Hand-over after the customer visit.

The customer makes battery packs and small parts for toy brands, with its own tooling and assembly line. It now wants a complete product: a small four-rotor camera drone that a beginner flies from a phone over the drone's own Wi-Fi, indoors or in a garden on a calm day. Volume is 100,000 a year. It is a cheap toy, so where two answers both work, the cheaper one wins.

What they need:
- **Pack:** it flies on the pack they already make, one 3.7 V, 380 mAh cell, 38 x 20 x 7.5 mm and 10.5 g, with a pull tab, a 35 mm lead and a BT2.0 plug. Mean draw is 15.5 W, for 5.4 minutes (0.09 h) in the air.
- **Size and mass:** ready to fly, it fits a tray 330 mm square and 110 mm high, and weighs 110 g at most.
- **Lift:** full throttle gives at least 1.5 times the weight.
- **Knocks:** flying into a flat wall at 1 m/s must not bring the wall into the blades. After a 1 m fall on a hard floor, whatever is bent can be replaced at home with a small screwdriver.
- **Camera:** it can be aimed by hand from level to at least 25 degrees down, and comes off without tools. Without it, the drone flies from their 2.4 GHz handset.
- **Range:** 40 m in the open.
- **Orientation:** the pilot can tell the nose from the tail in flight.
- **Safety:** EN 62115 for electric toys. The cell is reached only with a tool, and the fastener stays with its part. Charging must not need the tool. A blocked rotor must not burn out its motor.
- **Climate:** 5 to 35 °C, dry weather, but stored in damp garages.

Processes and suppliers are open.

# The design

## What 15.5 W has to carry

The pack holds 0.38 x 3.7 = 1.41 Wh, so 15.5 W lasts 5.4 minutes with nothing over. The rotors must therefore hover cheaply. I size them for the full 110 g, or 1.08 N. The ideal power to hold that up is W^1.5 / √(2ρA), with A the area of all four discs.

The other load cases are a 1 m fall (110 g at 4.4 m/s), a wall at 1 m/s, and full throttle.

## Rotors, guards and pods

| Choice | Option | At the brief's limits | Result |
|---|---|---|---|
| Rotors | 55 mm, straight on small motors | Ideal power 7.4 W, 48% of the supply before motor and blade losses | Out |
| | 123 mm, geared | 3.3 W, 21% | Chosen |
| Guards | Full hoops that leave the same 19.7 mm outside the tips (83.4 mm outer radius) | Axes 167 mm apart, 334 mm overall: over 330 | Out |
| | Open guards over the outer quarter | Axes 130 mm apart, 297 mm overall | Chosen |
| Pods | Split between both body shells | Cleaning a gear means opening the whole body | Out |
| | Part of the lower shell, open below | Two screws bare the gears | Chosen |

At 130 mm between axes, neighbouring blade tips clear each other by 7 mm. Each guard's rim stands 19.7 mm outside the tips, on three struts. Between two guards a gap of about 115 mm would leave the blades open to a post or a hand, so a bar 2.4 mm wide and 3 mm high closes each of the four gaps at the height of the blades.

## Getting 4 mN m from a 7 mm motor

A coreless brushed 7 x 20 mm motor gives 0.74 mN m per ampere: 0.81 mN m at its rated 1.1 A, 1.18 at 1.6 A. Hovering at the likely 103 g needs an estimated 3.1 mN m at 5,000 rpm on each rotor (3.3 mN m at 110 g), so the motor can't drive it directly.

One spur stage of 11 and 60 teeth, module 0.3, gives 5.45 to 1. At 90% efficiency the rotor gets 4.0 mN m rated and 5.8 peak. Thrust and torque grow with speed squared, so 6,600 rpm asks 3.1 x (6,600 / 5,000)² = 5.4 mN m, inside the peak. The motor then turns at 36,000 rpm (3,770 rad/s) and needs 0.00074 x 3,770 + 1.5 x 3.7 / 5.4 = 3.8 V, so full lift takes a well-charged cell.

The tooth force is 5.8 / 9 = 0.64 N: about 4 MPa at the root of a pinion tooth loaded over 1.8 mm of its width, where moulded nylon stands some 20 MPa in fatigue. Wear is to be tested. The pinion is nylon and the wheel acetal, since unlike plastics wear less on each other.

The 1.5 mm rotor shaft runs in two oiled bronze bushes, 15 mm apart between centres. Lift passes from the shaft's head through the gear's hub to the lower bush. One acetal holder carries both bushes and the motor, so a single moulding sets the 10.65 mm centre distance. Acetal takes up little water, so a damp garage loosens its press fits less than nylon's; their creep is still to be tested.

## A body around the pack

The cell is the heaviest thing inside the body, so it lies at the centre, under the flight board, on two skids. A foam pad presses it down. A door in the tail bares its last 5.5 mm and a pull tab. The door's M2 screw is held by a toothed washer and runs in a brass insert.

The cell's lead leaves through a notch in the door and plugs into a socket in the tail's skin. Unplugging it there for charging needs no tool.

The shells are 0.9 and 0.95 mm thick, because they are the largest share of the mass. Twelve screws from below join them.

## What touches walls and floors

Guards, their bars, legs and propellers are polypropylene, which bends a long way before it breaks. Each guard has two pegs and one screw, and each bar a screw at both ends. Each leg pushes 7 mm into the belly and snaps in with two barbs. Each propeller has a flat for the torque and one axial screw.

## Camera and radio

The camera case clips under the belly and lets go at an estimated 14 N. Its lens head turns on two trunnions, held by a squeezed O-ring, with stops at 0 and 30 degrees. The Wi-Fi module sits in the case with its antenna outside: two arms of 31 mm, straight out to the left, behind the lens and ahead of the door. The flight board has its own 2.4 GHz receiver, so the drone flies with the camera off.

## Pieces and processes

At 100,000 a year, moulds pay for every plastic piece.

| Piece | Material | Process and what it asks |
|---|---|---|
| Lower and upper shell, battery door | ABS | Injection moulded; drafted walls, leaning faces where steel shuts on steel |
| Camera top and bottom, lens head | ABS | Injection moulded; head parted through its trunnions |
| Pod covers, guards, guard bars, legs, propellers | PP | Injection moulded; the guard's parting follows its bowl; front guards and propellers in red, from the same moulds |
| Motor holders, main gears, shaft sleeves, switch slider | Acetal | Injection moulded; ribs in the holder's seats take up press-fit scatter |
| Pinions | PA6 | Injection moulded |
| Rotor shafts | Stainless steel 304 | Cold headed, knurls rolled, journal ground |
| Flight board | FR4, four layers | Etched, placed, reflowed |
| Cell pad | Foam | Die cut |

Bought: motors, bushes, spacers, screws, the door's insert and washer, connectors, switch, lamp, O-ring, image sensor, Wi-Fi module, antenna, the camera's lead and the customer's pack.

## Wires and a blocked rotor

Each motor's pair runs down the back of its cap and along the arm, pressed into two combs, to a keyed plug. All four sockets have the same pin-out, so a plug in the wrong one can't reverse the supply. The motor sets the direction instead: two of each hand are ordered, and each is run before the body closes.

At full throttle the drone takes 4 x 1.6 + 0.2 = 6.6 A, behind an 8 A fuse. A shunt lets the controller see a blocked motor and stop all four.

The camera's lead runs outside, clear of the door.

## Assembly and service

1. Build each drive, push it into its pod from below and screw on the cover.
2. Screw in the board, lay the lamp in the nose, plug in and test.
3. Close the upper shell.
4. Fit guards, their bars, propellers, then legs.
5. Clip on the camera, slide in the cell, screw on the door.

The legs stand in the way of the shell screws. Changing a motor means pulling all four legs, taking off the door, the propeller and the pod's cover, and undoing twelve shell screws. Propellers, guards and legs change from outside; a guard comes off after the two bars beside it.

## Check against the brief

- **Tray 330 x 330 x 110 mm:** met, 297 x 297 x 97 mm.
- **110 g:** to be tested on the scales. The budget is 90 g, 4 g of it for the guards' bars, but the shells may bring it to about 103 g.
- **Pack, 15.5 W, 5.4 minutes:** to be tested. Hover at 103 g takes at most 4 x 3.1 / (0.74 x 5.45 x 0.9) = 3.42 A for the motors and about 0.25 A for the electronics, or 13.6 W. That leaves at least 1.9 W for climbing, or 1.1 W at 110 g, and no reserve of time. The customer's discharge curve must show that the cell gives its full 0.38 Ah at 4.2 A, and at 3.7 V on average.
- **Lift 1.5 times the weight:** to be tested. An estimated 44 g per rotor gives 4 x 44 / 103 = 1.7, or 1.6 at 110 g, with a well-charged cell. At 110 g, 1.5 times takes about 3.6 V at the motors: if the cell holds that too briefly, the shells must lose mass.
- **Flat wall at 1 m/s:** open. The guards should hold to about 1.1 m/s, a thin margin. The ends of the bars stand only 13 mm outside the tips, against 19.7 mm for the rims, so in proportion they reach the blades at 1.1 x 13 / 19.7 = 0.7 m/s. They must move about 5 mm outward, or the guards' corners be stiffened, and the test must then show that the bars stay out of the blades too. The bars keep a narrow post, or a child's hand or face, from passing between two guards. A post that strikes a bar off its middle at 1 m/s may still bend bar and guard as far as the blades, and so may a hand that presses: stiffer bars and guard corners have to be worked out. Fingers still get in from above and below: before release the blades must be tested for cuts.
- **1 m fall:** to be tested. A leg may keep a bend; it pulls out by hand. A bent rotor shaft is pressed into its gear and sleeve, so the whole drive is changed, in the same way as a motor.
- **Aim 25 degrees, camera off without tools:** met, 30 degrees, two clips and a plug.
- **Flown from a phone:** to be tested. Commands come through the camera's Wi-Fi module and lead, and need firmware and a phone app.
- **Handset, camera off:** to be tested with their handset; the receiver is on the flight board.
- **Range 40 m:** to be tested, and the weakest point. Arms of 15 + 11 mm would fit beside the camera's case, but a plain 2.4 GHz dipole has two of 31 mm, and so has the camera's antenna. It sends least off its ends, so the test must include the drone's left and right sides.
- **Nose from tail:** to be tested in sunlight. One clear 5 mm lamp marks the nose, and it can't be seen from behind. So the front guards and propellers are red and the rear ones white, which means three more parts to stock.
- **EN 62115:** the screwed door, captive screw and outside plug meet the points named. The full standard is to be tested.
- **Blocked rotor:** to be tested. It depends on firmware still to be written.
- **Climate:** to be tested, above all the press fits after damp storage; the nylon pinions take up the most water. Lift and fall must also be tried at 5 °C, where the cell is weaker and PP more brittle.
- **Cost:** not costed. Moulds and bought parts must be priced to show whether the cheaper answers won.

design.py (build123d, millimetres) builds the pieces and their assembly, and ends with product, the parts list, where each made piece names the folder of its shop programs. Its other words: bodies: what moves as one, the first standing still; joins: how the copies of a body hold; joints: a tree, each at 0 in the pose drawn; holds_by: the pair that keeps a setting, or hand, or load; stops: copies that meet at the end of a range; couples: gears, screws, belts and cables; cables: drawn only; order: each copy with the way it comes from, and how far; show: about six seconds of the product at work; yearly: how many are made in a year; spec: the ratings, loads, sizes and flows of such a product; drives: what moves each axis; balances: it walks, flies, swims or balances. Part 1 of 2:

FILE: design.py
"""Wi-Fi camera quadcopter: an X-shaped body of two shells, four geared rotors in pods, guards, legs and a clip-on camera."""
import functools
import math

from build123d import *


# ---- Layout. The nose points to -y. Heights on the airframe count from the shells' parting plane.
SPACING = 130
ARM = SPACING / math.sqrt(2)  # centre to rotor axis
PARTING = 64  # above the floor
ARMS = {"front left": -45, "front right": -135, "rear right": 135, "rear left": 45}  # bearing of each arm; left is +x
BLADE_ANGLES = {"front left": 41, "front right": -41, "rear right": 44, "rear left": -44}
CLOCKWISE = ("front left", "rear right")
FRONT = ("front left", "front right")  # their guards and propellers are red, to tell the nose from the tail
WALL, ROOF_WALL, LID_WALL, COVER_WALL = 0.9, 0.95, 1.05, 0.8  # lower shell, upper shell, door and camera, pod covers
DRAFT = 0.6
SHUT_OFF = 3.5  # lean of faces where steel meets steel

# ---- Body. A hull is a turned blank less four hollow flanks, one between each pair of arms.
CROWN = [(0, 16), (20, 14.7), (39, 12), (55, 9.4), (76, 6.6)]  # radius, height
CROWN_BLEND = 5
BELLY = -13
SPRUE_D = 3.5  # under the belly's middle
KEEL = [(44, BELLY), (52, -11.7), (61, -9.8), (76, -6.9)]  # radius, height: the arms rise from the flat belly
FLANK_STEP = 10
RIM = [31, 32.8, 37.7, 44.5, 52.3, 60.7, 69.4]  # the flank's distance from the centre on the parting, at each step along it
UPPER_FLANK = [(10.7, 14.6, 0.36), (8.6, 13.7, 0.44), (7.3, 12.4, 0.56), (7.7, 10.7, 0.68), (7.6, 8.7, 0.73), (7.1, 7, 0.74), (6.6, 5.4, 0.74)]  # inset, height, fullness
LOWER_FLANK = [(11.2, 13, 0.7), (10.8, 13, 0.68), (9.2, 13, 0.62), (8.2, 11.8, 0.6), (7.4, 9.2, 0.64), (6.6, 6.7, 0.68), (6, 4.6, 0.68)]
SEAM = 69.3  # where the upper shell ends and the pod begins
SEAM_GAP = 0.2
VENTS = (41.1, 43.3, 45.5)  # along the arm
VENT_W, VENT_TOP, VENT_SILL, VENT_SLANT = 1.1, 8.9, 2.7, 22
PANEL_LINE = [(SEAM, 3.3), (53.8, 5.4), (52.3, 2.6)]  # along and across the arm
PANEL_LINE_W, PANEL_LINE_DEPTH = 0.5, 0.3

# ---- Pod, about the rotor axis with x outward. Its outline is a keyhole: height, radius, half width of the neck and of its end.
NECK = SEAM - ARM
NECK_BLEND = 7
POD_RIM, NECK_RIM = -8.6, -6.6
POD_SKIRT = [(POD_RIM, 16.1, 7.7, 6.8), (POD_RIM / 2, 16.15, 8, 7.55), (0, 16.2, 8.3, 8.3)]
POD_DECK = [(0, 16.2, 8.3, 8.3), (2, 15, 8, 8), (3.6, 12.9, 7.2, 7.2), (5, 10.2, 6.1, 6.1), (6.3, 7, 4.5, 4.5), (7.2, 4, 2.4, 2.4)]
POD_SKIRT_INSIDE = [(POD_RIM - 1, 15.26, 6.92, 6.32), (-4.7, 15.21, 6.86, 6.26), (0.2, 15.16, 6.8, 6.2)]
POD_DECK_INSIDE = [(0.2, 15.16, 6.8, 6.2), (1.4, 14.3, 6.7, 6.15), (2.85, 12.4, 6.35, 6), (4.2, 9.8, 5.45, 5.3), (5.45, 6.7, 4, 3.9), (6.3, 3.7, 1.9, 1.9)]
CAP_X, CAP_L, CAP_W, CAP_R, CAP_FOOT, CAP_TOP, CAP_EDGE = -11.4, 13.4, 12.2, 4.1, 1, 14, 1.9
CAP_SLOT_X, CAP_SLOT_W, CAP_SLOT_TOP, CAP_BLEND = -12.5, 2.2, 11.5, 1.2
PLINTH_R, PLINTH_FOOT, PLINTH_TOP, PLINTH_TAPER = 5.7, 4, 9, 12
COVER = [(-13.5, 10.1, 3, -14.1), (-10, 12.2, 4.3, -16.6), (-8.3, 12.85, 4.5, -19.6)]  # height, radius, half width and end of the tongue
COVER_INSIDE = [(-12.7, 9.62, 2.45, -13.75), (-9.6, 11.5, 3.6, -15.75), (-5, 13.1, 4.3, -21.4)]
COVER_FLANGE_R, COVER_FLAT, COVER_TONGUE_W, COVER_TONGUE_END_W, COVER_TONGUE_TOP = 15.05, 14.5, 6.75, 6.15, -6.4
COVER_VENT_D, COVER_VENT_R, COVER_SCREW_Y = 4.6, 6.1, 12.8

# ---- Guard, about the rotor axis
GUARD_R, GUARD_FLAT_R, GUARD_LOW, GUARD_RISE = 82.3, 20, 4.6, 25.7
GUARD_SEAT, GUARD_BOSS_TOP, GUARD_BOSS_D = 2.4, 7.2, 4.4
GUARD_PEG_AT, GUARD_SCREW_X = (7.1, 9.8), 15.4
GUARD_PEG_D, GUARD_PEG_L = 2.2, 3
GUARD_SPREAD, GUARD_CORNER = 48.8, 5.5  # heading of the side struts, radius of their corners
STRUT_W, STRUT_H, GUARD_RIM_W, GUARD_RIM_H, GUARD_BAR_D = 2.4, 2.6, 2.2, 3.3, 2.5
BAR_AT, BAR_SEAT, BAR_W, BAR_H, BAR_EYE_D, BAR_EYE_T = (48.2, 59.7), 27.2, 2.4, 3, 3.8, 1.2  # a bar closes the gap to the next guard, screwed to a boss at the corner of each
BAR_X, BAR_REACH = ((ARM + BAR_AT[0] + s * BAR_AT[1]) / math.sqrt(2) for s in (1, -1))  # from the craft's centre to a bar, and from the bar's middle to its screws

# ---- Leg, from the floor: height, inner and outer face from the craft's centre, half width
LEG = [(4.5, 68.9, 75, 3.4), (10, 67.3, 73, 3.35), (17, 64.2, 70, 3.4), (25, 59.6, 65.4, 3.5), (33, 53.7, 59.9, 3.7), (40, 45.8, 54.3, 3.9), (46, 36.2, 49.8, 4.1), (50.6, 27.8, 46.8, 4.25)]
FOOT = [(0, 69.8, 78.6, 5.3), (1.2, 69.6, 78.7, 5.4), (2.8, 69.2, 77.2, 4.5), LEG[0]]
LEG_FLUTE = [(7, 0.6, -0.3), (10, 1.3, 0.7), (17, 1.8, 1.1), (25, 2, 1.3), (33, 2.2, 1.5), (40, 2.4, 1.6), (44, 2.1, 1.3), (47.5, 0.8, -0.3)]  # height, half width, depth
LEG_CHANNEL = [(3.4, 6.9), (5.5, 3.4), (10, 1.7), (17, 2.05), (25, 2.3), (33, 2.5), (40, 2.6), (46, 1.9), (50.6, 1.1)]  # height, and what is left behind the outer face
LEG_WALL, LEG_SOCKET, LEG_GRIP, LEG_TIE = 0.8, 7, 0.04, 49.4  # wall, depth of the socket, its grip, height of the rib that ties the walls
LEG_BARB, LEG_BARB_XS, LEG_CATCH = 0.45, (28.1, 35.2), BELLY + 4.7
BARB_BACK = 25  # the lean of a barb's back: it takes up the play, and lets go at a firm pull

# ---- Propeller, from the top of its hub: radius, leading edge (across, height), trailing edge (across, height), camber
BLADE = [(0, -3.7, -2.6, 3.7, -2.6, 2.05), (4, -4.2, -1.2, 5, -3.9, 1.9), (8, -4.6, -0.6, 7.6, -5.7, 1.8), (16, -5, -0.5, 13.4, -8.7, 1.7), (19, -5, -0.5, 14, -9, 1.7),
         (55, -2.9, -1.2, 7.7, -4.8, 0.7), (58, -2.5, -1.3, 6.2, -4.2, 0.55), (60.4, -1.9, -1.5, 3.7, -3.2, 0.3), (61.5, -1, -1.7, 1.3, -2.4, 0.1)]
BLADE_ROOT, BLADE_TIP = (0, 4, 8, 12, 16, 19, 22), (52, 55, 58, 60.4, 61.5)  # the blade runs straight between the two
BLADE_T, BLADE_EDGE = 0.8, 0.55
HUB_D, HUB_TOP, HUB_H = 6.1, 29.3, 15.5
HUB_SEAT, HUB_FLOOR, HUB_RECESS_D = -4.3, 1.2, 4

# ---- Tapping screws for plastics, locked by the thread that they form: shank, length, head diameter and height
SMALL_SCREW, PROPELLER_SCREW = (1.4, 5, 2.7, 1.16), (1.7, 6, 3.2, 1.41)
PILOT_D, PILOT_DEPTH, CLEAR_D, WELL_D, BOSS_D = 1.1, 4.5, 1.7, 3, 2.9
OUTER_SCREW_AT, INNER_SCREW_AT = 58.5, 31  # along each arm
SHELL_SCREWS = [((OUTER_SCREW_AT, 4.2), 0), ((OUTER_SCREW_AT, -4.2), 0), ((INNER_SCREW_AT, 0), 6)]  # place on the arm, and height at which well and boss meet
WELL_FLOOR = 1
RIB_AT, RIB_T, HORN_AT, WIRE_NOTCH = 51, 0.8, 9.05, 3.2
WIRE_D, WIRE_Z, COMB_AT, COMB_SLOT_Y = 0.8, -2.6, 36.6, 2.5  # the motor's pair is pressed into a slot beside each screw

# ---- Drive, about the rotor axis
MODULE, PINION_TEETH, GEAR_TEETH, SHIFT, BACKLASH = 0.3, 11, 60, 0.35, 0.08
MOTOR_X = -MODULE * (PINION_TEETH + GEAR_TEETH) / 2
MOTOR_D, MOTOR_L, MOTOR_SHAFT, MOTOR_SHAFT_L, MOTOR_FACE = 7, 20, 1, 5, -8.3
PINION_Z, PINION_H = -12.1, 3
GEAR_Z, GEAR_H, GEAR_RIM_R, GEAR_HUB_D, GEAR_HUB_H, SPOKES, SPOKE = -11.6, 1.8, 7.6, 3.6, 2.6, 6, 1
SHAFT_D, SHAFT_L, SHAFT_HEAD_D, SHAFT_HEAD_H = 1.5, 29, 2.6, 0.6
SHAFT_PLAY, HUB_PLAY, PRESS, MOTOR_PRESS, PINION_PRESS = 0.02, 0.15, 0.08, 0.1, 0.03  # on the diameter; PRESS and MOTOR_PRESS are over ribs and knurls
KNURL_D, KNURL_L, TIP_D, TIP_L = 1.6, 2.4, 1.4, 6  # the knurled tip passes the bushes, and the gear passes the journal
BUSH_D, BUSH_L, SPACER_D, SPACER_L = 4, 2, 4, 3  # bushes to ISO 2795
TOWER_D, TOWER_LOW, TOWER_TOP, TOWER_HOLE, TOWER_GUIDE = 5.5, -8.7, 8.45, 5.6, 4.4  # ribs in the pod guide the tower from the last height up
EAR_Z, EAR_T, EAR_D, EAR_SLOT, SPIGOT_D = -7.6, 0.9, 3.9, 0.3, 2.4
MOTOR_SEAT_D, MOTOR_SEAT_TOP, MOTOR_PLAY = 8.75, 1.7, 0.3
SLEEVE_Z, SLEEVE_D, SLEEVE_FLAT, SLEEVE_FLAT_L = 11.5, 4.1, 1.5, 6
SLEEVE_L = HUB_TOP + HUB_SEAT - SLEEVE_Z

# ---- Cell, door and board
CELL_W, CELL_L, CELL_H, CELL_Y = 20, 38, 7.5, 0.5
BAY_W, SKID_X, CELL_Z = CELL_W + 1, 6, BELLY + WALL + 0.8  # the cell slides on two skids
PULL_TAB_XS, PULL_TAB_L, TAPE_T = (-8.4, -3.6), 9, 0.15
CELL_WIRE_D, CELL_LEAD_X, CELL_LEAD_LOOP = 1.2, 5.9, 5
DOOR_W, DOOR_Y, DOOR_GAP, DOOR_SCREW_Y, DOOR_TAB_X, DOOR_GATE_X = 21.6, 14, 0.15, 25, 9.2, 6
DOOR_SCREW, DOOR_WELL_D, DOOR_FLOOR = (2, 5, 4, 1.6), 4.4, 1.1  # ISO 7045 M2 x 5
INSERT_D, INSERT_L, INSERT_BOSS_D, RETAINER_D, RETAINER_T = 3, 3, 5.1, 4, 0.3
DOOR_SEAT = -RETAINER_T - DOOR_FLOOR
BOARD_W, BOARD_L, BOARD_T, BOARD_R, BOARD_Y, BOARD_Z = 35, 34, 0.8, 2.5, 2, -1.6
BOARD_HOLES = [(sx * 12.5, sy * 14.3) for sx in (1, -1) for sy in (1, -1)]
KEY_IN_X, KEY_OUT_X, MOTOR_PINS_Y = 14.4, 15.5, 9  # a motor socket's pins lie nearer to its keyed wall, which faces inboard or outboard
MOTOR_SOCKETS = {"front left": (KEY_IN_X, -MOTOR_PINS_Y, 90), "front right": (-KEY_OUT_X, -MOTOR_PINS_Y, 90),
                 "rear right": (-KEY_IN_X, MOTOR_PINS_Y, -90), "rear left": (KEY_OUT_X, MOTOR_PINS_Y, -90)}  # middle of the pins, and turn: pin 1 lies toward the nearer end of the board
LAMP_SOCKET, SWITCH_AT, AERIAL_PAD = (0, -14.4, 0), (-14.3, 0, 90), (-8.8, 11.1, 0)
AERIAL_D, AERIAL_L, AERIAL_HOLE = 0.6, 31, 0.5  # a quarter wave at 2.4 GHz
PH_PITCH, PICO_PITCH = 2, 1.25  # JST PH and Molex PicoBlade
PORT_X, PORT_Y, PORT_TURN, PORT_PLAY = 15.5, 34.9, 26, 0.2  # two ears of the board carry the battery's and the camera's socket to the tail's skin, one on each side of the door
EAR_W, EAR_SETBACK, EAR_L, BOARD_TAIL, BOARD_TAIL_X, EAR_R = 7.6, 1.4, 7.5, 19, 6, 1
CELL_SOCKET, VIDEO_SOCKET = (5.9, 4.2, 7.6, 6.2), (6.75, 3.5, 5.5, 4.45)  # BT2.0 and PicoBlade, right-angle: width, height, length, and the pins behind the mouth
CELL_PITCH, CELL_PIN_HOLE, VIDEO_PIN_HOLE = 2, 1, 0.5
CELL_GRIP, VIDEO_GRIP, PLUG_FIT = 5, 2, 0.02
SWITCH_L, SWITCH_W, SWITCH_H, SWITCH_LEVER, SWITCH_TRAVEL, SWITCH_PINS, SWITCH_LEGS = 8.6, 4.4, 4.5, 4, 2, (-2, 0, 2), (-4.1, 4.1)
LEVER_L, LEVER_W, SWITCH_PIN_HOLE, SWITCH_LEG_HOLE = 2, 1.5, 0.9, 1.5
SLIDER_L, SLIDER_W, SLIDER_GRIP, SLIDER_PLAY, KNOB_L, KNOB_W, KNOB_OUT = 4.4, 3.9, 3, 0.15, 2.4, 2, 1.5
PAD_W, PAD_L, PAD_T, PAD_R = 10, 7, 3, 2  # squeezed by 0.8, it presses on the cell with about 5 N

# ---- Nose lamp, T-1 3/4
LAMP_D, LAMP_L, LAMP_FLANGE_D, LAMP_Y = 5, 8.6, 5.8, -23.6

# ---- Camera, from the seam of its case
CAMERA_W, CAMERA_H, CAMERA_FRONT, CAMERA_BACK, CAMERA_R = 21.6, 7.2, -23, 13, 2.6
CAMERA_Z = BELLY - CAMERA_H / 2
HEAD_Y, HEAD_W, HEAD_D, HEAD_GAP, HEAD_TILT = -19.5, 14.2, 7, 0.3, 30
BARREL_D, BARREL_L, LENS_D = 6.8, 6.8, 3.1
SCOOP_END, SCOOP_H, SCOOP_FLOOR = 6.1, 4.2, 2.1  # a hollow in the head's front, on each side of the barrel
TRUNNION_D, TRUNNION_END, RING_CORD, SENSOR_D, SENSOR_L = 2.5, 9.3, 1, 4.5, 5.5
LUG_XS, LUG_END = (5.8, 6.95), 5.1
CAMERA_SCREWS, CAMERA_WELL = [(0, -11.2), (0, 9.2)], -2.2
WIFI_W, WIFI_L, WIFI_T, WIFI_Y = 18.8, 14.6, 0.8, -1
CLIP_X, CLIP_YS, CLIP_T, CLIP_BARB, CLIP_CATCH = 11.9, (-9.5, -3.5), 1.1, 0.6, -9.6
ANTENNA_X, ANTENNA_D, ANTENNA_TIP_D, ANTENNA_L = 13, 3.2, 0.7, 31  # sleeve and tip are each a quarter wave long, and run straight out to the left
COAX_D, COAX_Y = 1.1, 4
LEAD_Y, LEAD_D, LEAD_LOOP, RELIEF_D, RELIEF_NECK, RELIEF_FLANGE, OUTLET_X = 8.6, 1.4, 4.5, 3.4, 2.3, 0.8, 6.3


def lean(height, angle=DRAFT):
    return abs(height) * math.tan(math.radians(angle))


def between(a, b, share):
    return tuple(p + (q - p) * share for p, q in zip(a, b))


def row_at(rows, value):
    """A table's row at any value of its first column."""
    a, b = next(((a, b) for a, b in zip(rows, rows[1:]) if value <= b[0]), rows[-2:])
    return between(a, b, (value - a[0]) / (b[0] - a[0]))


def on_arms(*shapes):
    """Copies of features that are drawn on an arm along +x, on all four arms."""
    return [shape.rotate(Axis.Z, bearing) for bearing in ARMS.values() for shape in shapes]


def post(at, d, root, tip, draft=DRAFT):
    """A round boss, pin or hole, d across at its tip and wider toward its root."""
    way = 1 if tip > root else -1
    return Solid.make_cone(d / 2 + lean(tip - root, draft), d / 2, abs(tip - root), Plane((*at, root), z_dir=(0, 0, way)))


def bore(at, d, low, high):
    return Solid.make_cylinder(d / 2, high - low, Plane((*at, low)))


def block(xs, ys, root, tip, draft=0):
    """A rib, pad or window over xs by ys at its tip, wider toward its root."""
    (x0, x1), (y0, y1), more, way = sorted(xs), sorted(ys), lean(tip - root, draft), 1 if tip > root else -1
    w, h = x1 - x0, y1 - y0
    corner = Plane((x0 - more, y1 + more if way > 0 else y0 - more, root), x_dir=(1, 0, 0), z_dir=(0, -way, 0))
    return Solid.make_wedge(w + 2 * more, abs(tip - root), h + 2 * more, more, more, w + more, h + more, corner)


# ---------------------------------------------------------------- hull
def flank_point(step, t, side):
    """A point of the rear flank: t runs from 0 on the parting to 1 at the crease."""
    inset, height, full = (UPPER_FLANK if side > 0 else LOWER_FLANK)[abs(step)]
    bulge = 2 * t * (1 - t)
    return Vector(step * FLANK_STEP, RIM[abs(step)] - bulge * lean(height * full, 3) - t * t * inset, side * height * (bulge * full + t * t))


def flank(side, depth):
    """The hollow between two arms, grown by depth."""
    last, rows = len(RIM) - 1, []
    for step in range(-last, last + 1):
        rows.append([])
        for t in (k * 0.18 - 0.16 for k in range(9)):
            along = flank_point(min(step + 1, last), t, side) - flank_point(max(step - 1, -last), t, side)
            up = flank_point(step, t + 0.01, side) - flank_point(step, t - 0.01, side)
            rows[-1].append(flank_point(step, t, side) + along.cross(up).normalized() * side * depth)
    return Solid.extrude(Face.make_surface_from_array_of_points(rows, tol=0.002, min_deg=3, max_deg=5), (0, 70, 0))


@functools.cache
def hull(side, depth=0.0):
    """The upper (1) or lower (-1) half of the body, depth under its skin. It runs a little past the parting and the seam."""
    past = -side * depth / 3
    with BuildPart() as half:
        with BuildSketch(Plane.XZ.rotated((0, 0, 45 if side > 0 else 0))):
            with BuildLine():
                if side > 0:
                    skin = Spline([(r, z - depth) for r, z in CROWN], tangents=[(1, 0), (1, -0.12)])
                    Polyline(skin @ 1, (CROWN[-1][0], past), (0, past), skin @ 0)
                else:
                    skin = Spline([(r, z + depth) for r, z in KEEL])
                    Polyline(skin @ 1, (KEEL[-1][0], past), (0, past), (0, BELLY + depth), skin @ 0)
            make_face()
        revolve(axis=Axis.Z)
        reach = SEAM + depth - SEAM_GAP * (side > 0) - lean(17)
        add(block((-reach, reach), (-reach, reach), -side, side * 17, DRAFT), rotation=(0, 0, 45), mode=Mode.INTERSECT)
        for turn in range(0, 360, 90):
            add(flank(side, depth), rotation=(0, 0, turn), mode=Mode.SUBTRACT)
        if side > 0:
            fillet(half.faces().sort_by(Axis.Z)[-1].edges().filter_by(lambda edge: edge.length > 1.2 * SEAM), CROWN_BLEND - depth)
    return half.part.solid()


# ---------------------------------------------------------------- pod
def keyhole(z, r, w, end, end_w=None):
    """A circle that blends into a neck toward -x."""
    end_w = end_w or w
    y = w + NECK_BLEND
    x = -math.sqrt((r + NECK_BLEND) ** 2 - y * y)
    meet = Vector(x, y) * (r / (r + NECK_BLEND))
    with BuildLine() as outline:
        Polyline((end, end_w), (end, -end_w), (x, -w))
        TangentArc((x, -w), (meet.X, -meet.Y), tangent=(1, 0))
        ThreePointArc((meet.X, -meet.Y), (r, 0), (meet.X, meet.Y))
        RadiusArc((meet.X, meet.Y), (x, w), NECK_BLEND)
        Line((x, w), (end, end_w))
    return Face(Wire(outline.edges())).translate((0, 0, z))


def motor_cap(depth=0.0):
    with BuildPart() as cap:
        with BuildSketch(Plane.XY.offset(CAP_FOOT)):
            with Locations((CAP_X, 0)):
                RectangleRounded(CAP_L - 2 * depth, CAP_W - 2 * depth, CAP_R - depth)
        extrude(amount=CAP_TOP - CAP_FOOT - depth)
        draft(cap.faces().sort_by(Axis.Z)[1:-1], Plane.XY.offset(CAP_FOOT), 3)
        fillet(cap.edges().group_by(Axis.Z)[-1], CAP_EDGE - depth)
    return cap.part


def plinth(depth=0.0):
    """The raised nose round the rotor shaft, which runs back into the motor cap."""
    r = PLINTH_R - depth
    with BuildPart() as nose:
        with BuildSketch(Plane.XY.offset(PLINTH_FOOT)):
            with BuildLine():
                arc = ThreePointArc((0, -r), (r, 0), (0, r))
                Polyline(arc @ 1, (CAP_X + 2.5, r), (CAP_X + 2.5, -r), arc @ 0)
            make_face()
        extrude(amount=PLINTH_TOP - PLINTH_FOOT - depth)
        draft(nose.faces().sort_by(Axis.Z)[1:-1], Plane.XY.offset(PLINTH_FOOT), PLINTH_TAPER)
        if not depth:
            fillet(nose.edges().group_by(Axis.Z)[-1].sort_by(Axis.X)[1:], 0.8)
    return nose.part


@functools.cache
def pod_body(share=0.0):
    """A pod's outside (0), the room in it (1), or a face between the two."""
    def levels(outside, inside, end, angle):
        rows = [between(a, b, share) for a, b in zip(outside, inside)]
        return [keyhole(z, r, w, end + lean(z, angle) - 0.4 * share, end_w) for z, r, w, end_w in rows]
    with BuildPart() as pod:
        loft(levels(POD_SKIRT, POD_SKIRT_INSIDE, NECK - 0.3, DRAFT))  # the skirt runs into the arm's end wall
        loft(levels(POD_DECK, POD_DECK_INSIDE, NECK, SHUT_OFF))
        add([motor_cap(share * WALL), plinth(share * WALL)])
        if not share:
            fillet(pod.edges(Select.NEW), CAP_BLEND)
    return pod.part.solid()


# ---------------------------------------------------------------- guard
def bowl(r):
    """Height of the guard's centre lines, r from the rotor axis."""
    return GUARD_LOW + GUARD_RISE * (max(r - GUARD_FLAT_R, 0) / (GUARD_R - GUARD_FLAT_R)) ** 3


def guard_section(at, heading, w, h):
    """An upright oval across the heading, with its widest points on the bowl."""
    across, points = Vector(-heading.Y, heading.X).normalized(), []
    for k in range(10):
        p = at + across * (w / 2 * math.sin(k * math.tau / 10))
        points.append((p.X, p.Y, bowl(p.length) - h / 2 * math.cos(k * math.tau / 10)))
    return Face(Wire([Edge.make_spline(points, periodic=True, parameters=list(range(11)))]))


def guard_hoop():
    """Sections from one peg out along its strut, round the rim and back to the other peg."""
    start, way = Vector(GUARD_PEG_AT), Vector(1, 0).rotate(Axis.Z, GUARD_SPREAD)
    inward = Vector(way.Y, -way.X)
    foot = start + inward * GUARD_CORNER
    run = -foot.dot(way) + math.sqrt(foot.dot(way) ** 2 - foot.length ** 2 + (GUARD_R - GUARD_CORNER) ** 2)
    centre = foot + way * run
    end = math.degrees(math.atan2(centre.Y, centre.X))
    half = [(start + way * run * f, way, STRUT_W, STRUT_H + (GUARD_RIM_H - STRUT_H) * f ** 3) for f in (0, 0.14, 0.28, 0.42, 0.55, 0.67, 0.78, 0.87, 0.93, 0.97, 1)]
    for f in (0.25, 0.5, 0.75, 1):
        out = Vector(1, 0).rotate(Axis.Z, GUARD_SPREAD + 90 + (end - GUARD_SPREAD - 90) * f)
        half.append((centre + out * GUARD_CORNER, Vector(out.Y, -out.X), STRUT_W + (GUARD_RIM_W - STRUT_W) * f, GUARD_RIM_H))
    for f in (0.965, 0.91, 0.82, 0.69, 0.52, 0.32, 0.11):
        out = Vector(1, 0).rotate(Axis.Z, end * f)
        half.append((out * GUARD_R, Vector(out.Y, -out.X), GUARD_RIM_W, GUARD_RIM_H))
    other = [(Vector(p.X, -p.Y), Vector(-d.X, d.Y), w, h) for p, d, w, h in reversed(half)]
    return [guard_section(*row) for row in half + other]


@functools.cache
def guard_body():
    middle = [(x, STRUT_W, STRUT_H + 0.4 * (x / GUARD_R) ** 3) for x in (GUARD_SCREW_X, 25, 35, 45, 54, 62, 68, 73)]
    middle += [(GUARD_R - 6, 2.7, 3), (GUARD_R - 4, 3.7, 2.9), (GUARD_R - 2.6, 5.4, 2.8), (GUARD_R - 1.5, 7.8, 2.6), (GUARD_R - 0.5, 11, 2.3)]  # it flares into the rim
    x, y = GUARD_PEG_AT
    with BuildPart() as guard:
        with Locations((x, y, GUARD_SEAT), (x, -y, GUARD_SEAT), (GUARD_SCREW_X, 0, GUARD_SEAT)):
            Cylinder(GUARD_BOSS_D / 2, GUARD_BOSS_TOP - GUARD_SEAT, align=(Align.CENTER, Align.CENTER, Align.MIN))
        tops = guard.edges().group_by(Axis.Z)[-1].sort_by(Axis.X)
        fillet(tops[:2], 1.2)
        fillet(guard.edges().group_by(Axis.Z)[-1].sort_by(Axis.X)[-1], 0.4)
        with BuildLine(Plane.XY.offset(GUARD_LOW + 0.05)):
            bar = ThreePointArc((x + 0.8, -y - 0.4), (GUARD_SCREW_X - 0.3, 0), (x + 0.8, y + 0.4))
        with BuildSketch(Plane(bar @ 0, x_dir=(0, 0, -1), z_dir=bar % 0)):
            Circle(GUARD_BAR_D / 2)
        sweep()
        loft(guard_hoop())
        loft([guard_section(Vector(at, 0), Vector(1, 0), w, h) for at, w, h in middle])
    return guard.part.solid()


# ---------------------------------------------------------------- leg
def leg_section(z, inner, outer, w, nose=2.6):
    """A D: flat toward the centre, with drafted sides and a round nose."""
    front = w - lean(outer - inner - nose, 3)
    with BuildLine(Plane.XY.offset(z)) as outline:
        Polyline((outer - nose, front), (inner, w), (inner, -w), (outer - nose, -front))
        Bezier((outer - nose, -front), (outer + nose / 3, -front + lean(nose * 4 / 3, 3)), (outer + nose / 3, front - lean(nose * 4 / 3, 3)), (outer - nose, front))
    return Face(Wire(outline.edges()))


def leg_flute():
    """The long hollow in the leg's outer face."""
    sections = []
    for z, w, depth in LEG_FLUTE:
        outer = row_at(LEG, z)[2]
        with BuildLine(Plane.XY.offset(z)) as outline:
            floor = ThreePointArc((outer - depth + 0.45 * w, -w), (outer - depth, 0), (outer - depth + 0.45 * w, w))
            Polyline(floor @ 1, (outer + 3, w + 1.2), (outer + 3, -w - 1.2), floor @ 0)
        sections.append(Wire(outline.edges()))
    return Solid.make_loft(sections)


@functools.cache
def leg_body():
    with BuildPart() as leg:
        loft([leg_section(*row) for row in LEG])
        loft([leg_section(*row, nose=nose) for row, nose in zip(FOOT, (6, 6, 4.6, 2.6))])
        add(leg_flute(), mode=Mode.SUBTRACT)
    return leg.part.solid()


# ---------------------------------------------------------------- propeller
def blade_spans():
    """The sections of both blades, span by span from tip to tip."""
    root, middle, tip = ([row_at(BLADE, r) for r in span] for span in (BLADE_ROOT, (BLADE_ROOT[-1], BLADE_TIP[0]), BLADE_TIP))
    opposite = lambda rows: [(-r, -ty, tz, -ly, lz, camber) for r, ly, lz, ty, tz, camber in reversed(rows)]
    return [opposite(tip), opposite(middle), opposite(root[1:]) + root, middle, tip]


def camber_line(row, lift=0.0, swell=0.0):
    r, y0, z0, y1, z1, camber = row
    return [(r, y0, z0 + lift), (r, (y0 + y1) / 2, (z0 + z1) / 2 + 2 * (camber + swell) + lift), (r, y1, z1 + lift)]


def blade_section(row):
    swell, root = (BLADE_T - BLADE_EDGE) / 2, 0.8 * max(1 - abs(row[0]) / 16, 0) ** 2  # the underside thickens toward the hub
    top, under = camber_line(row, BLADE_EDGE / 2, swell), camber_line(row, -(BLADE_EDGE + root) / 2, -swell - root / 2)
    return Face(Wire([Edge.make_bezier(*top), Edge.make_line(top[2], under[2]), Edge.make_bezier(*under[::-1]), Edge.make_line(under[0], top[0])]))


@functools.cache
def propeller_body():
    with BuildPart() as propeller:
        with BuildSketch(Plane.XZ):
            r = HUB_D / 2
            Polygon((0, 0), (0, -HUB_H), (r - 0.3, -HUB_H), (r - lean(HUB_H - 3), -HUB_H + 0.5), (r, -3.4), (r, -1.1), (r - 0.6, 0), align=None)
        revolve(axis=Axis.Z)
        for span in blade_spans():
            loft([blade_section(row) for row in span])
    return propeller.part.solid()


def propeller_holes():
    """The keyed bore for the sleeve, the screw's hole, and the recess for its head."""
    top = SLEEVE_D - 2 * lean(SLEEVE_L) + HUB_PLAY
    with BuildPart() as socket:
        add(post((0, 0), top, -HUB_H - 1, HUB_SEAT))
        add(block((-3, 3), (SLEEVE_FLAT + HUB_PLAY / 2, 3), HUB_SEAT + 1, HUB_SEAT - SLEEVE_FLAT_L + 0.3, DRAFT), rotation=(0, 0, -90), mode=Mode.SUBTRACT)
    return socket.part, bore((0, 0), PROPELLER_SCREW[0] + 0.3, HUB_SEAT - 1, 0), post((0, 0), HUB_RECESS_D - 0.2, 1, HUB_SEAT + HUB_FLOOR, 1.5)


def make_propeller_cw():
    with BuildPart() as propeller:
        add(propeller_body())
        add(propeller_holes(), mode=Mode.SUBTRACT)
    return propeller.part


def make_propeller_ccw():
    with BuildPart() as propeller:
        mirror(make_propeller_cw(), about=Plane.XZ)
    return propeller.part


def make_guard():
    x, y = GUARD_PEG_AT
    with BuildPart() as guard:
        add(guard_body())
        with Locations((x, y, GUARD_SEAT), (x, -y, GUARD_SEAT)):
            Cylinder(GUARD_PEG_D / 2, GUARD_PEG_L, align=(Align.CENTER, Align.CENTER, Align.MAX))
        chamfer(guard.edges().group_by(Axis.Z)[0], 0.3)
        ends = [(BAR_AT[0], s * BAR_AT[1]) for s in (1, -1)]
        add([post(at, BOSS_D + 0.3, BAR_SEAT - 5.4, BAR_SEAT) for at in ends])
        add([*guard_screw_hole(), *(post(at, PILOT_D - 0.05, BAR_SEAT + 1, BAR_SEAT - PILOT_DEPTH, 0.5) for at in ends)], mode=Mode.SUBTRACT)
    return guard.part


def guard_screw_hole():
    at = (GUARD_SCREW_X, 0)
    return [post(at, WELL_D - 0.15, GUARD_BOSS_TOP + 1, GUARD_SEAT + WELL_FLOOR), bore(at, CLEAR_D, GUARD_SEAT - 1, GUARD_LOW)]


def make_guard_bar():
    """Its eyes lie on the guards' bosses, z = 0; between the bosses it is deeper."""
    ends = [(0, s * BAR_REACH) for s in (1, -1)]
    with BuildPart() as bar:
        add(block((-BAR_W / 2, BAR_W / 2), (-BAR_REACH, BAR_REACH), BAR_EYE_T, BAR_EYE_T - BAR_H, DRAFT))
        add([block((-5, 5), (s * (BAR_REACH - 2.1), s * (BAR_REACH + 5)), -BAR_H, 0) for s in (1, -1)], mode=Mode.SUBTRACT)
        add([post(at, BAR_EYE_D, BAR_EYE_T, 0) for at in ends])
        add([bore(at, CLEAR_D, -1, BAR_EYE_T + 1) for at in ends], mode=Mode.SUBTRACT)
    return bar.part


def leg_channel(more=0.0):
    """The leg is cored out from its inner side, up through its tenon."""
    sections = []
    for z, web in LEG_CHANNEL:
        _, inner, outer, w = row_at(LEG, z)
        sections.append(leg_section(z, inner - 4, outer - web + more, w - LEG_WALL + lean(4, 3) + more, nose=2))
    with BuildPart() as channel:
        loft(sections)
        extrude(sections[-1], amount=LEG_SOCKET + 2, dir=(0, 0, 1))
    return channel.part


def tenon(low, top, more=0.0):
    """The leg's head and, grown by more, its socket; heights count from the parting. It is too deep to tip out, whichever way the foot is pushed."""
    _, inner, outer, w = LEG[-1]
    grown = [(z, more - lean(z - LEG[-1][0] + PARTING) * (1 if z > LEG[-1][0] - PARTING else -1)) for z in (low, top)]
    return Solid.make_loft([leg_section(z, inner - by, outer + by, w + by, nose=2.6 + by).outer_wire() for z, by in grown], ruled=True)


def leg_tie():
    """A rib across the channel, under the tenon: the walls that carry the barbs stand on it"""
    inner, outer = LEG[-1][1] - 1, LEG[-1][2] + 2
    with BuildPart() as tie:
        with BuildSketch(Plane.XZ):
            Polygon((inner, LEG_TIE), (outer, LEG_TIE - lean(outer - inner)), (outer, LEG_TIE + LEG_WALL - 0.1 + lean(outer - inner)), (inner, LEG_TIE + LEG_WALL - 0.1), align=None)
        extrude(amount=LEG[-1][3] + 1, both=True)
    return tie.part


def leg_barb():
    """A barb along each wall of the tenon hooks over the socket's side."""
    w, catch, top = LEG[-1][3] - lean(LEG_CATCH - BELLY), PARTING + LEG_CATCH, PARTING + BELLY + LEG_SOCKET
    rise = lean(LEG_BARB, BARB_BACK)
    with BuildPart() as barb:
        with BuildSketch(Plane.YZ.offset(LEG_BARB_XS[0])):
            Polygon((w - 0.4, catch), (w - 0.05, catch), (w + LEG_BARB, catch + rise), (w + LEG_BARB, catch + rise + 0.3), (w - 0.4, top - 0.1), align=None)
        run = LEG_BARB_XS[1] - LEG_BARB_XS[0]
        extrude(amount=run, dir=(1, -lean(1, 3), 0))
    return barb.part


def make_leg():
    with BuildPart() as leg:
        add(leg_body())
        add(tenon(LEG[-1][0] - PARTING, BELLY + LEG_SOCKET).translate((0, 0, PARTING)))
        add([leg_barb(), leg_barb().mirror(Plane.XZ)])
        add(leg_channel() - leg_tie(), mode=Mode.SUBTRACT)
        split(bisect_by=Plane((FOOT[0][1] + 0.5, 0, 0), z_dir=(-lean(1, 0.7), 0, 1)), keep=Keep.TOP)  # draft on the sole
    return leg.part


# ---------------------------------------------------------------- upper shell
def vents():
    """Three slots in each side of an arm."""
    with BuildPart() as slot:
        with BuildSketch(Plane.XY.offset(VENT_SILL)):
            with Locations((0, 3)):
                SlotOverall(6, VENT_W - 0.15, rotation=90)
        with BuildSketch(Plane.XY.offset(VENT_SILL + 8)):
            with Locations((0, 3)):
                SlotOverall(6 + 2 * lean(8, 5), VENT_W + 0.25, rotation=90)
        loft(ruled=True)
    one_side = [slot.part.rotate(Axis.Z, VENT_SLANT).translate((x, VENT_TOP + 0.3, 0)) for x in VENTS]
    return on_arms(*one_side, *(s.mirror(Plane.XZ) for s in one_side))


def panel_lines():
    with BuildPart() as lines:
        with BuildSketch(Plane.XY.offset(4)):
            with BuildLine():
                FilletPolyline((SEAM + 1, PANEL_LINE[0][1]), *PANEL_LINE[1:], radius=0.6)
            trace(line_width=PANEL_LINE_W)
            mirror(about=Plane.XZ)
        extrude(amount=8)
    return Compound(on_arms(*lines.solids())).cut(hull(1, PANEL_LINE_DEPTH))


def lamp_hole():
    return Solid.make_cylinder(LAMP_D / 2 + 0.05, 12, Plane((0, LAMP_Y - 0.5, 0), z_dir=(0, -1, 0)))


def lamp_cradle(root):
    """The rib in front of the lamp's flange."""
    return block((-4, 4), (LAMP_Y - 1.2 - RIB_T, LAMP_Y - 1.2), root, 0, 0.5)


def shell_screw_places():
    return [(tuple(Vector(at).rotate(Axis.Z, bearing))[:2], joint) for bearing in ARMS.values() for at, joint in SHELL_SCREWS]


def port(side):
    """The mouth of a socket in the tail's skin, on the board's top, with y outward. The battery's is on the left (1), the camera's on the right (-1)."""
    return Location((side * PORT_X, PORT_Y, BOARD_Z + BOARD_T), (0, 0, side * PORT_TURN))


def port_windows(side):
    """The notches for both sockets in the rim of the upper (1) or lower (-1) shell"""
    return [port(hand) * block((-w / 2 - PORT_PLAY, w / 2 + PORT_PLAY), (-3.5, 2), -1 if side > 0 else 2, h + PORT_PLAY if side > 0 else -PORT_PLAY, SHUT_OFF)
            for hand, (w, h, *_) in ((1, CELL_SOCKET), (-1, VIDEO_SOCKET))]


def upper_bosses():
    """Each is cored to the roof. The last takes the brass insert for the door's screw."""
    roof, door = CROWN[0][1], (0, DOOR_SCREW_Y)
    bosses = [post(at, BOSS_D, roof, joint, 0.5) - post(at, PILOT_D + 0.04 - 2 * lean(roof - joint, 0.5), joint - 1, roof, 0.5) for at, joint in shell_screw_places()]
    seat = bore(door, INSERT_D, -1, INSERT_L) + post(door, INSERT_D - 0.4 - 2 * lean(roof - INSERT_L), INSERT_L, roof)
    return [*bosses, post(door, INSERT_BOSS_D, roof, 0, 0.5) - seat]


def upper_room():
    with BuildPart() as room:
        add(hull(1, ROOF_WALL))
        add([*upper_bosses(), lamp_cradle(14)], mode=Mode.SUBTRACT)
    return room.part


@functools.cache
def make_upper_shell():
    with BuildPart() as shell:
        add(hull(1))
        add(upper_room(), mode=Mode.SUBTRACT)
        add(panel_lines(), mode=Mode.SUBTRACT)
        add([*vents(), lamp_hole(), *port_windows(1)], mode=Mode.SUBTRACT)
    return shell.part


# ---------------------------------------------------------------- lower shell
def cap_slots():
    """Cooling slots in the sides and the back of the motor cap, down through its blend. Their sides lean, for the steel that shuts there"""
    with BuildPart() as slots:
        add(block((CAP_SLOT_X - CAP_SLOT_W / 2, CAP_SLOT_X + CAP_SLOT_W / 2), (-8, 8), CAP_FOOT, CAP_SLOT_TOP, 3))
        add(block((NECK, CAP_X), (-CAP_SLOT_W / 2, CAP_SLOT_W / 2), CAP_FOOT, CAP_SLOT_TOP, 3))
        add(motor_cap(-CAP_BLEND / 4), mode=Mode.INTERSECT)
    return slots.part


def guard_seats():
    x, y = GUARD_PEG_AT
    return [(x, y), (x, -y), (GUARD_SCREW_X, 0)]


def guard_pockets():
    """What the guard's bosses, pegs and screw go into."""
    *pegs, screw = guard_seats()
    return [*(post(at, GUARD_BOSS_D + 0.4, 8, GUARD_SEAT, 2) for at in guard_seats()), *(bore(at, GUARD_PEG_D + 0.1, -2, GUARD_SEAT + 1) for at in pegs),
            post(screw, PILOT_D - 0.05, GUARD_SEAT + 1, GUARD_SEAT - PILOT_DEPTH, 0.5)]


def cover_screw_places():
    return [(0, COVER_SCREW_Y), (0, -COVER_SCREW_Y)]


def cover_pilots():
    return [post(at, PILOT_D - 0.1, EAR_Z - 1, 2.3, 0.5) for at in cover_screw_places()]


def neck_notch():
    """The skirt steps up at the neck, over the cover's tongue."""
    with BuildPart() as notch:
        with BuildSketch(Plane.XZ):
            Polygon((NECK - 1, POD_RIM - 1), (-13, POD_RIM - 1), (-15.5, NECK_RIM), (NECK - 1, NECK_RIM), align=None)
        extrude(amount=12, both=True)
    return notch.part


def tower_guides():
    """Three ribs under the plinth, with a lead-in, keep the holder's tower upright"""
    r = TOWER_HOLE / 2 + 0.01 + lean(PLINTH_TOP - WALL - TOWER_GUIDE)
    with BuildPart() as guides:
        with PolarLocations(0, 3):
            add(block((r, PLINTH_R - 0.6), (-RIB_T / 2, RIB_T / 2), PLINTH_TOP - WALL / 2, TOWER_GUIDE, DRAFT))
        add(Solid.make_cone(r + 0.5, r - 0.1, 0.8, Plane((0, 0, TOWER_GUIDE))), mode=Mode.SUBTRACT)
    return guides.solids()


@functools.cache
def pod():
    seat = EAR_Z + EAR_T
    with BuildPart() as room:
        add(pod_body(1))
        add([post(at, GUARD_BOSS_D + 2.1, 8, GUARD_SEAT - WALL, 2) for at in guard_seats()], mode=Mode.SUBTRACT)  # cups under the guard's seats
        add([post(at, GUARD_PEG_D + 1.6, GUARD_SEAT, GUARD_SEAT - GUARD_PEG_L) for at in guard_seats()[:2]], mode=Mode.SUBTRACT)
        add([post(at, BOSS_D + 0.2, 6, seat, 0.5) for at in cover_screw_places()], mode=Mode.SUBTRACT)
        add([block((-RIB_T / 2, RIB_T / 2), (y, y * 1.25), 6, seat + 0.5, 0.5) for _, y in cover_screw_places()], mode=Mode.SUBTRACT)
        add(block((MOTOR_X + 2.2, CAP_X + CAP_L / 2), (-RIB_T / 2, RIB_T / 2), CAP_TOP, MOTOR_FACE + MOTOR_L + MOTOR_PLAY, DRAFT), mode=Mode.SUBTRACT)  # keeps the motor in its seat
        add(tower_guides(), mode=Mode.SUBTRACT)
    with BuildPart() as one:
        add(pod_body())
        add(room.part, mode=Mode.SUBTRACT)
        with BuildSketch(Plane.XZ):  # the boss for the guard's screw swells out of the skirt
            with Locations((GUARD_SCREW_X, 0)):
                Polygon((0, GUARD_SEAT), (0, -6), (0.3, -6), (1.75, -2.2), (1.9, 0), (1.85, GUARD_SEAT), align=None)
        revolve(axis=Axis((GUARD_SCREW_X, 0, 0), (0, 0, 1)))
        add([bore(at, SPIGOT_D, EAR_Z + 0.05, seat) for at in cover_screw_places()])
        add(cap_slots(), mode=Mode.SUBTRACT)
        add([*guard_pockets(), *cover_pilots(), bore((0, 0), TOWER_HOLE, PLINTH_TOP - 2, PLINTH_TOP + 1), neck_notch()], mode=Mode.SUBTRACT)
    return one.part.solid()


def leg_socket(more, top):
    return tenon(BELLY - 1, top, more)


def lower_wells():
    """What is formed from below: screw wells and leg sockets."""
    wells = [post(at, WELL_D, BELLY - 1, joint - WELL_FLOOR, 0.5) for at, joint in SHELL_SCREWS]
    return on_arms(*wells, leg_socket(-LEG_GRIP, BELLY + LEG_SOCKET), block((COMB_AT + 1.2, LEG[-1][2] - 2), (-2.7, 2.7), BELLY, BELLY + LEG_SOCKET + WALL + 0.1, DRAFT))


def barb_windows():
    """In the sides of each leg's socket, down to the catch."""
    x0, x1, w = *LEG_BARB_XS, LEG[-1][3]
    return on_arms(*(block((x0 - 0.15, x1 + 0.2), (s * (w - 0.9), s * (w + 1.5)), BELLY + LEG_SOCKET + 2 * WALL, LEG_CATCH, SHUT_OFF) for s in (1, -1)))


def wire_combs():
    """One between the outer screw wells, and one on the leg's socket"""
    with BuildPart() as combs:
        for x, half, root, slots in ((OUTER_SCREW_AT, 2.4, BELLY, (0,)), (COMB_AT, 4.3, BELLY + LEG_SOCKET + WALL / 2, (COMB_SLOT_Y, -COMB_SLOT_Y))):
            add(block((x - RIB_T / 2, x + RIB_T / 2), (-half, half), root, -0.3, 0.5))
            add([block((x - 1, x + 1), (y - WIRE_D, y + WIRE_D), 1, WIRE_Z - WIRE_D / 2 - 0.1, DRAFT) for y in slots], mode=Mode.SUBTRACT)
    return combs.solids()


def door_opening(gap=0.0):
    return block((gap - DOOR_W / 2, DOOR_W / 2 - gap), (DOOR_Y + gap, 40), BELLY - 1, 0.5)


def belly_slots():
    """For the camera's clips and the switch's knob"""
    x, y, across, along = SWITCH_AT[0], SWITCH_AT[1] + BOARD_Y, KNOB_W / 2 + 0.25, (KNOB_L + SWITCH_TRAVEL) / 2 + 0.3
    clips = [block((s * (CLIP_X - CLIP_BARB - 0.2), s * (CLIP_X + CLIP_T + 0.1)), (CLIP_YS[0] - 0.15, CLIP_YS[1] + 0.15), BELLY - 1, BELLY + 2 * WALL) for s in (1, -1)]
    return [*clips, block((x - across, x + across), (y - along, y + along), BELLY - 1, BELLY + 2 * WALL)]


def board_posts():
    return [(x, y + BOARD_Y) for x, y in BOARD_HOLES]


def lower_fittings():
    """Wells, sockets, ribs, rails and posts that stand in the lower shell."""
    low, front = BELLY - 0.5, CELL_Y - CELL_L / 2 - 0.2
    with BuildPart() as ribs:
        add(block((RIB_AT - RIB_T / 2, RIB_AT + RIB_T / 2), (-11, 11), low, 0, 0.5))
        add(block((RIB_AT - 1, RIB_AT + 1), (-3.2, 3.2), 1, -9, 24), mode=Mode.SUBTRACT)
        add(block((SEAM - WALL, SEAM + 2), (-10, 10), low, 0, DRAFT))  # end wall
    arm = [*(post(at, WELL_D + 1.6, low, 0, 0.5) for at, joint in SHELL_SCREWS if not joint), leg_socket(WALL, BELLY + LEG_SOCKET + WALL), *ribs.solids(), *wire_combs()]
    skids = [block((s * SKID_X - RIB_T / 2, s * SKID_X + RIB_T / 2), (front + 1.5, DOOR_Y - 1), low, CELL_Z) for s in (1, -1)]
    rails = [block((s * BAY_W / 2, s * (BAY_W / 2 + RIB_T)), ys, low, BELLY + 3.8) for s in (1, -1) for ys in ((front + 1.5, CLIP_YS[0] - 1.3), (CLIP_YS[1] + 1.3, DOOR_Y - 0.3))]
    catches = [block((s * (CLIP_X + CLIP_T + 0.1), s * (CLIP_X + CLIP_T + 1)), CLIP_YS, low, CLIP_CATCH) for s in (1, -1)]
    stop = block((-7, 7), (front - RIB_T, front), low, BELLY + 3.8)
    lamp_stops = [block((-RIB_T / 2, RIB_T / 2), ys, low, top, DRAFT) for ys, top in (((LAMP_Y + 0.15, LAMP_Y + 2.2), 0), ((LAMP_Y - 1.6, LAMP_Y + 1), -LAMP_FLANGE_D / 2 - 0.1))]
    return [*on_arms(*arm), *rails, *skids, *catches, stop, lamp_cradle(low), *lamp_stops, *(post(at, BOSS_D, low, BOARD_Z, 0.5) for at in board_posts())]

@functools.cache
def make_lower_shell():
    with BuildPart() as room:
        add(hull(-1, WALL))
        add(lower_fittings(), mode=Mode.SUBTRACT)
    with BuildPart() as shell:
        add(hull(-1))
        add(room.part, mode=Mode.SUBTRACT)
        add(on_arms(*(block((RIB_AT - RIB_T / 2, RIB_AT + RIB_T / 2), (s * (HORN_AT - 1.3), s * (HORN_AT - 0.2)), 0, 1.3, 5) for s in (1, -1))))  # horns locate the upper shell
        add(on_arms(*(post(at, WELL_D + 1.6, BELLY + LEG_SOCKET + WALL / 2, joint, 0.5) for at, joint in SHELL_SCREWS if joint)))  # the inner wells rise to meet short bosses
        add(lower_wells(), mode=Mode.SUBTRACT)
        add(barb_windows(), mode=Mode.SUBTRACT)
        add([*on_arms(*(bore(at, CLEAR_D, joint - WELL_FLOOR - 1, joint + 1) for at, joint in SHELL_SCREWS), block((SEAM - 2, SEAM + 1), (-WIRE_NOTCH / 2, WIRE_NOTCH / 2), 1, -2.8, 5)),
             *(post(at, PILOT_D - 0.05, BOARD_Z + 1, BOARD_Z - PILOT_DEPTH - 0.5, 0.5) for at in board_posts()), *belly_slots(), door_opening(), lamp_hole(), *port_windows(-1)], mode=Mode.SUBTRACT)
        add(block((DOOR_GATE_X - 1.6, DOOR_GATE_X + 1.6), (DOOR_Y - 0.45, DOOR_Y + 1), BELLY - 1, BELLY + 2 * WALL), mode=Mode.SUBTRACT)  # clears the door's gate
        add(on_arms(pod().translate((ARM, 0, 0))))
    return shell.part


def door_notches():
    """One for a fingernail, which also clears the upper shell's gate, and one for the cell's lead."""
    ys, half = (RIM[0] - 2.5, RIM[0] + 2), CELL_WIRE_D + 0.3
    return [block((-2.6, 2.6), (RIM[0] - 2, RIM[0] + 2), 1, -0.6, 5), block((CELL_LEAD_X - half, CELL_LEAD_X + half), ys, 1, -CELL_WIRE_D - 1, 5)]


def door_well():
    return post((0, DOOR_SCREW_Y), DOOR_WELL_D, BELLY - 1, DOOR_SEAT, 0.5)


@functools.cache
def make_battery_door():
    """A piece of the tail's and belly's skin with a screw well, a rib that stops the cell, and two tabs that stand behind the upper shell. Taken off, it bares the cell's end."""
    back = row_at(list(zip(range(0, 70, FLANK_STEP), RIM)), DOOR_TAB_X)[1] - LID_WALL - 0.8
    with BuildPart() as room:
        add(hull(-1, LID_WALL))
        add([post((0, DOOR_SCREW_Y), DOOR_WELL_D + 1.9, BELLY, -RETAINER_T, 0.5), block((-LID_WALL / 2, LID_WALL / 2), (CELL_Y + CELL_L / 2 + 0.4, DOOR_SCREW_Y), BELLY, -6, 0.5),
             *(block((s * DOOR_TAB_X - LID_WALL / 2, s * DOOR_TAB_X + LID_WALL / 2), (back - 1.8, back + 2), BELLY, 0, 0.5) for s in (1, -1))], mode=Mode.SUBTRACT)
    with BuildPart() as door:
        add(hull(-1))
        add(door_opening(DOOR_GAP), mode=Mode.INTERSECT)
        add(room.part, mode=Mode.SUBTRACT)
        add([block((s * DOOR_TAB_X - LID_WALL / 2, s * DOOR_TAB_X + LID_WALL / 2), (back - 1.7, back - 0.1), 0, 1.5, 3) for s in (1, -1)])
        add([door_well(), bore((0, DOOR_SCREW_Y), DOOR_SCREW[0] + 0.3, DOOR_SEAT - 1, 1), *door_notches()], mode=Mode.SUBTRACT)
    return door.part


def cover_scallops():
    return [post(at, WELL_D, COVER[0][0] - 1, EAR_Z - COVER_WALL, 1) for at in cover_screw_places()]


def make_pod_cover():
    floor = COVER[0][0]
    with BuildPart() as room:
        loft([keyhole(*row) for row in COVER_INSIDE], ruled=True)
        extrude(keyhole(EAR_Z, COVER_FLANGE_R - COVER_WALL, COVER_TONGUE_W - COVER_WALL, NECK + 0.1 + COVER_WALL, COVER_TONGUE_END_W - COVER_WALL), amount=2, dir=(0, 0, 1))
        add([post(at, WELL_D + 2 * COVER_WALL, floor, EAR_Z, 1) for at in cover_screw_places()], mode=Mode.SUBTRACT)
    with BuildPart() as cover:
        extrude(keyhole(EAR_Z - COVER_WALL, COVER_FLANGE_R, COVER_TONGUE_W, NECK + 0.1, COVER_TONGUE_END_W), amount=COVER_TONGUE_TOP - EAR_Z + COVER_WALL, dir=(0, 0, 1))
        add(block((-16.3, 20), (-20, 20), EAR_Z, 0), mode=Mode.SUBTRACT)  # only the tongue rises above the flange
        add(block((COVER_FLAT, 20), (-10, 10), floor, 0), mode=Mode.SUBTRACT)  # a flat keeps the gate clear of the skirt
        loft([keyhole(*row) for row in COVER], ruled=True)
        add([room.part, *cover_scallops()], mode=Mode.SUBTRACT)
        with BuildSketch(Plane.XY.offset(floor - 1)):
            with PolarLocations(COVER_VENT_R, 6, start_angle=30):
                Circle(COVER_VENT_D / 2)
            with Locations((0, 0)):
                Circle(SHAFT_HEAD_D / 2 + 0.4)
            with Locations((MOTOR_X, 0)):
                Circle(1.3)
            with Locations(*cover_screw_places()):
                Circle(CLEAR_D / 2)
        extrude(amount=10, mode=Mode.SUBTRACT)
    return cover.part


# ---------------------------------------------------------------- drive
def ribbed_seat(d, ribs, low, high, play=0.04):
    """A hole with flat ribs, which give where a round piece of diameter d is pressed in."""
    with BuildPart() as seat:
        with BuildSketch(Plane.XY.offset(low)):
            Circle((d + play) / 2)
            RegularPolygon((d - PRESS) / 2, ribs, major_radius=False, mode=Mode.INTERSECT)
        extrude(amount=high - low)
    return seat.part


def holder_bores():
    """Formed from above: the upper bush's seat, the tower's bore and the motor's seat, whose four straight ribs grip half of the can."""
    at = (MOTOR_X, 0)
    with BuildPart() as seat:
        add(post(at, MOTOR_D + 0.15, MOTOR_SEAT_TOP + 1, MOTOR_FACE))
        with Locations((*at, 0)):
            with PolarLocations(MOTOR_D / 2, 4, start_angle=45):
                add(block((-0.5, 0.5), (-0.25, 0.25), MOTOR_FACE - 1, MOTOR_SEAT_TOP + 2, DRAFT), mode=Mode.SUBTRACT)
        add(bore(at, MOTOR_D - MOTOR_PRESS, MOTOR_FACE, MOTOR_SEAT_TOP + 1))
        add(Solid.make_cone(MOTOR_D / 2 - 0.1, MOTOR_D / 2 + 0.3, 1.2, Plane((*at, MOTOR_SEAT_TOP - 1))))  # lead-in
    with BuildPart() as tower:
        add([post((0, 0), BUSH_D - 0.5, TOWER_TOP, TOWER_LOW + BUSH_L), ribbed_seat(BUSH_D, 6, TOWER_TOP - BUSH_L, TOWER_TOP)])
        add(Solid.make_cone(BUSH_D / 2 - 0.1, BUSH_D / 2 + 0.13, 0.4, Plane((0, 0, TOWER_TOP - 0.4))))  # lead-in
    return [seat.part, tower.part]


def ears(d):
    """One is round and locates the holder; the other is a slot, for the scatter of both mouldings."""
    with BuildSketch() as pair:
        with Locations((0, COVER_SCREW_Y)):
            Circle(d / 2)
        with Locations((0, -COVER_SCREW_Y)):
            SlotCenterToCenter(EAR_SLOT, d, rotation=90)
    return pair.sketch


def make_motor_holder():
    at, top = (MOTOR_X, 0), EAR_Z + EAR_T
    with BuildPart() as holder:
        with BuildSketch(Plane.XY.offset(EAR_Z)):
            SlotCenterToCenter(2 * COVER_SCREW_Y, 2.8, rotation=90)
            add(ears(EAR_D))
            with Locations((MOTOR_X / 2, 0)):
                Rectangle(-MOTOR_X, 4)
        extrude(amount=EAR_T)
        add([post((0, 0), TOWER_D, EAR_Z, TOWER_TOP), post((0, 0), TOWER_D + 0.1, EAR_Z, TOWER_LOW, 2), post(at, MOTOR_SEAT_D, EAR_Z, MOTOR_SEAT_TOP), post(at, MOTOR_SEAT_D - 0.5, EAR_Z, MOTOR_FACE - 0.8, 12)])
        add(block((MOTOR_X + 3, -2), (-RIB_T / 2, RIB_T / 2), top, MOTOR_SEAT_TOP - 3, DRAFT))  # web
        add([block((-RIB_T / 2, RIB_T / 2), (s * 2, s * 10.2), top, top + 1.2) for s in (1, -1)])
        add(holder_bores(), mode=Mode.SUBTRACT)
        add(block((MOTOR_X - 1.1, MOTOR_X + 1.1), (-6, 6), MOTOR_SEAT_TOP + 1, top + 1.5, 1), mode=Mode.SUBTRACT)  # slits let the seat give, and air pass
        add([ribbed_seat(BUSH_D, 6, TOWER_LOW, TOWER_LOW + BUSH_L), Solid.make_cone(BUSH_D / 2 + 0.13, BUSH_D / 2 - 0.1, 0.4, Plane((0, 0, TOWER_LOW))), bore(at, 4.7, MOTOR_FACE - 1, MOTOR_FACE)], mode=Mode.SUBTRACT)
        with BuildSketch(Plane.XY.offset(EAR_Z)):
            add(ears(SPIGOT_D + 0.1))
        extrude(amount=EAR_T, mode=Mode.SUBTRACT)
    return holder.part
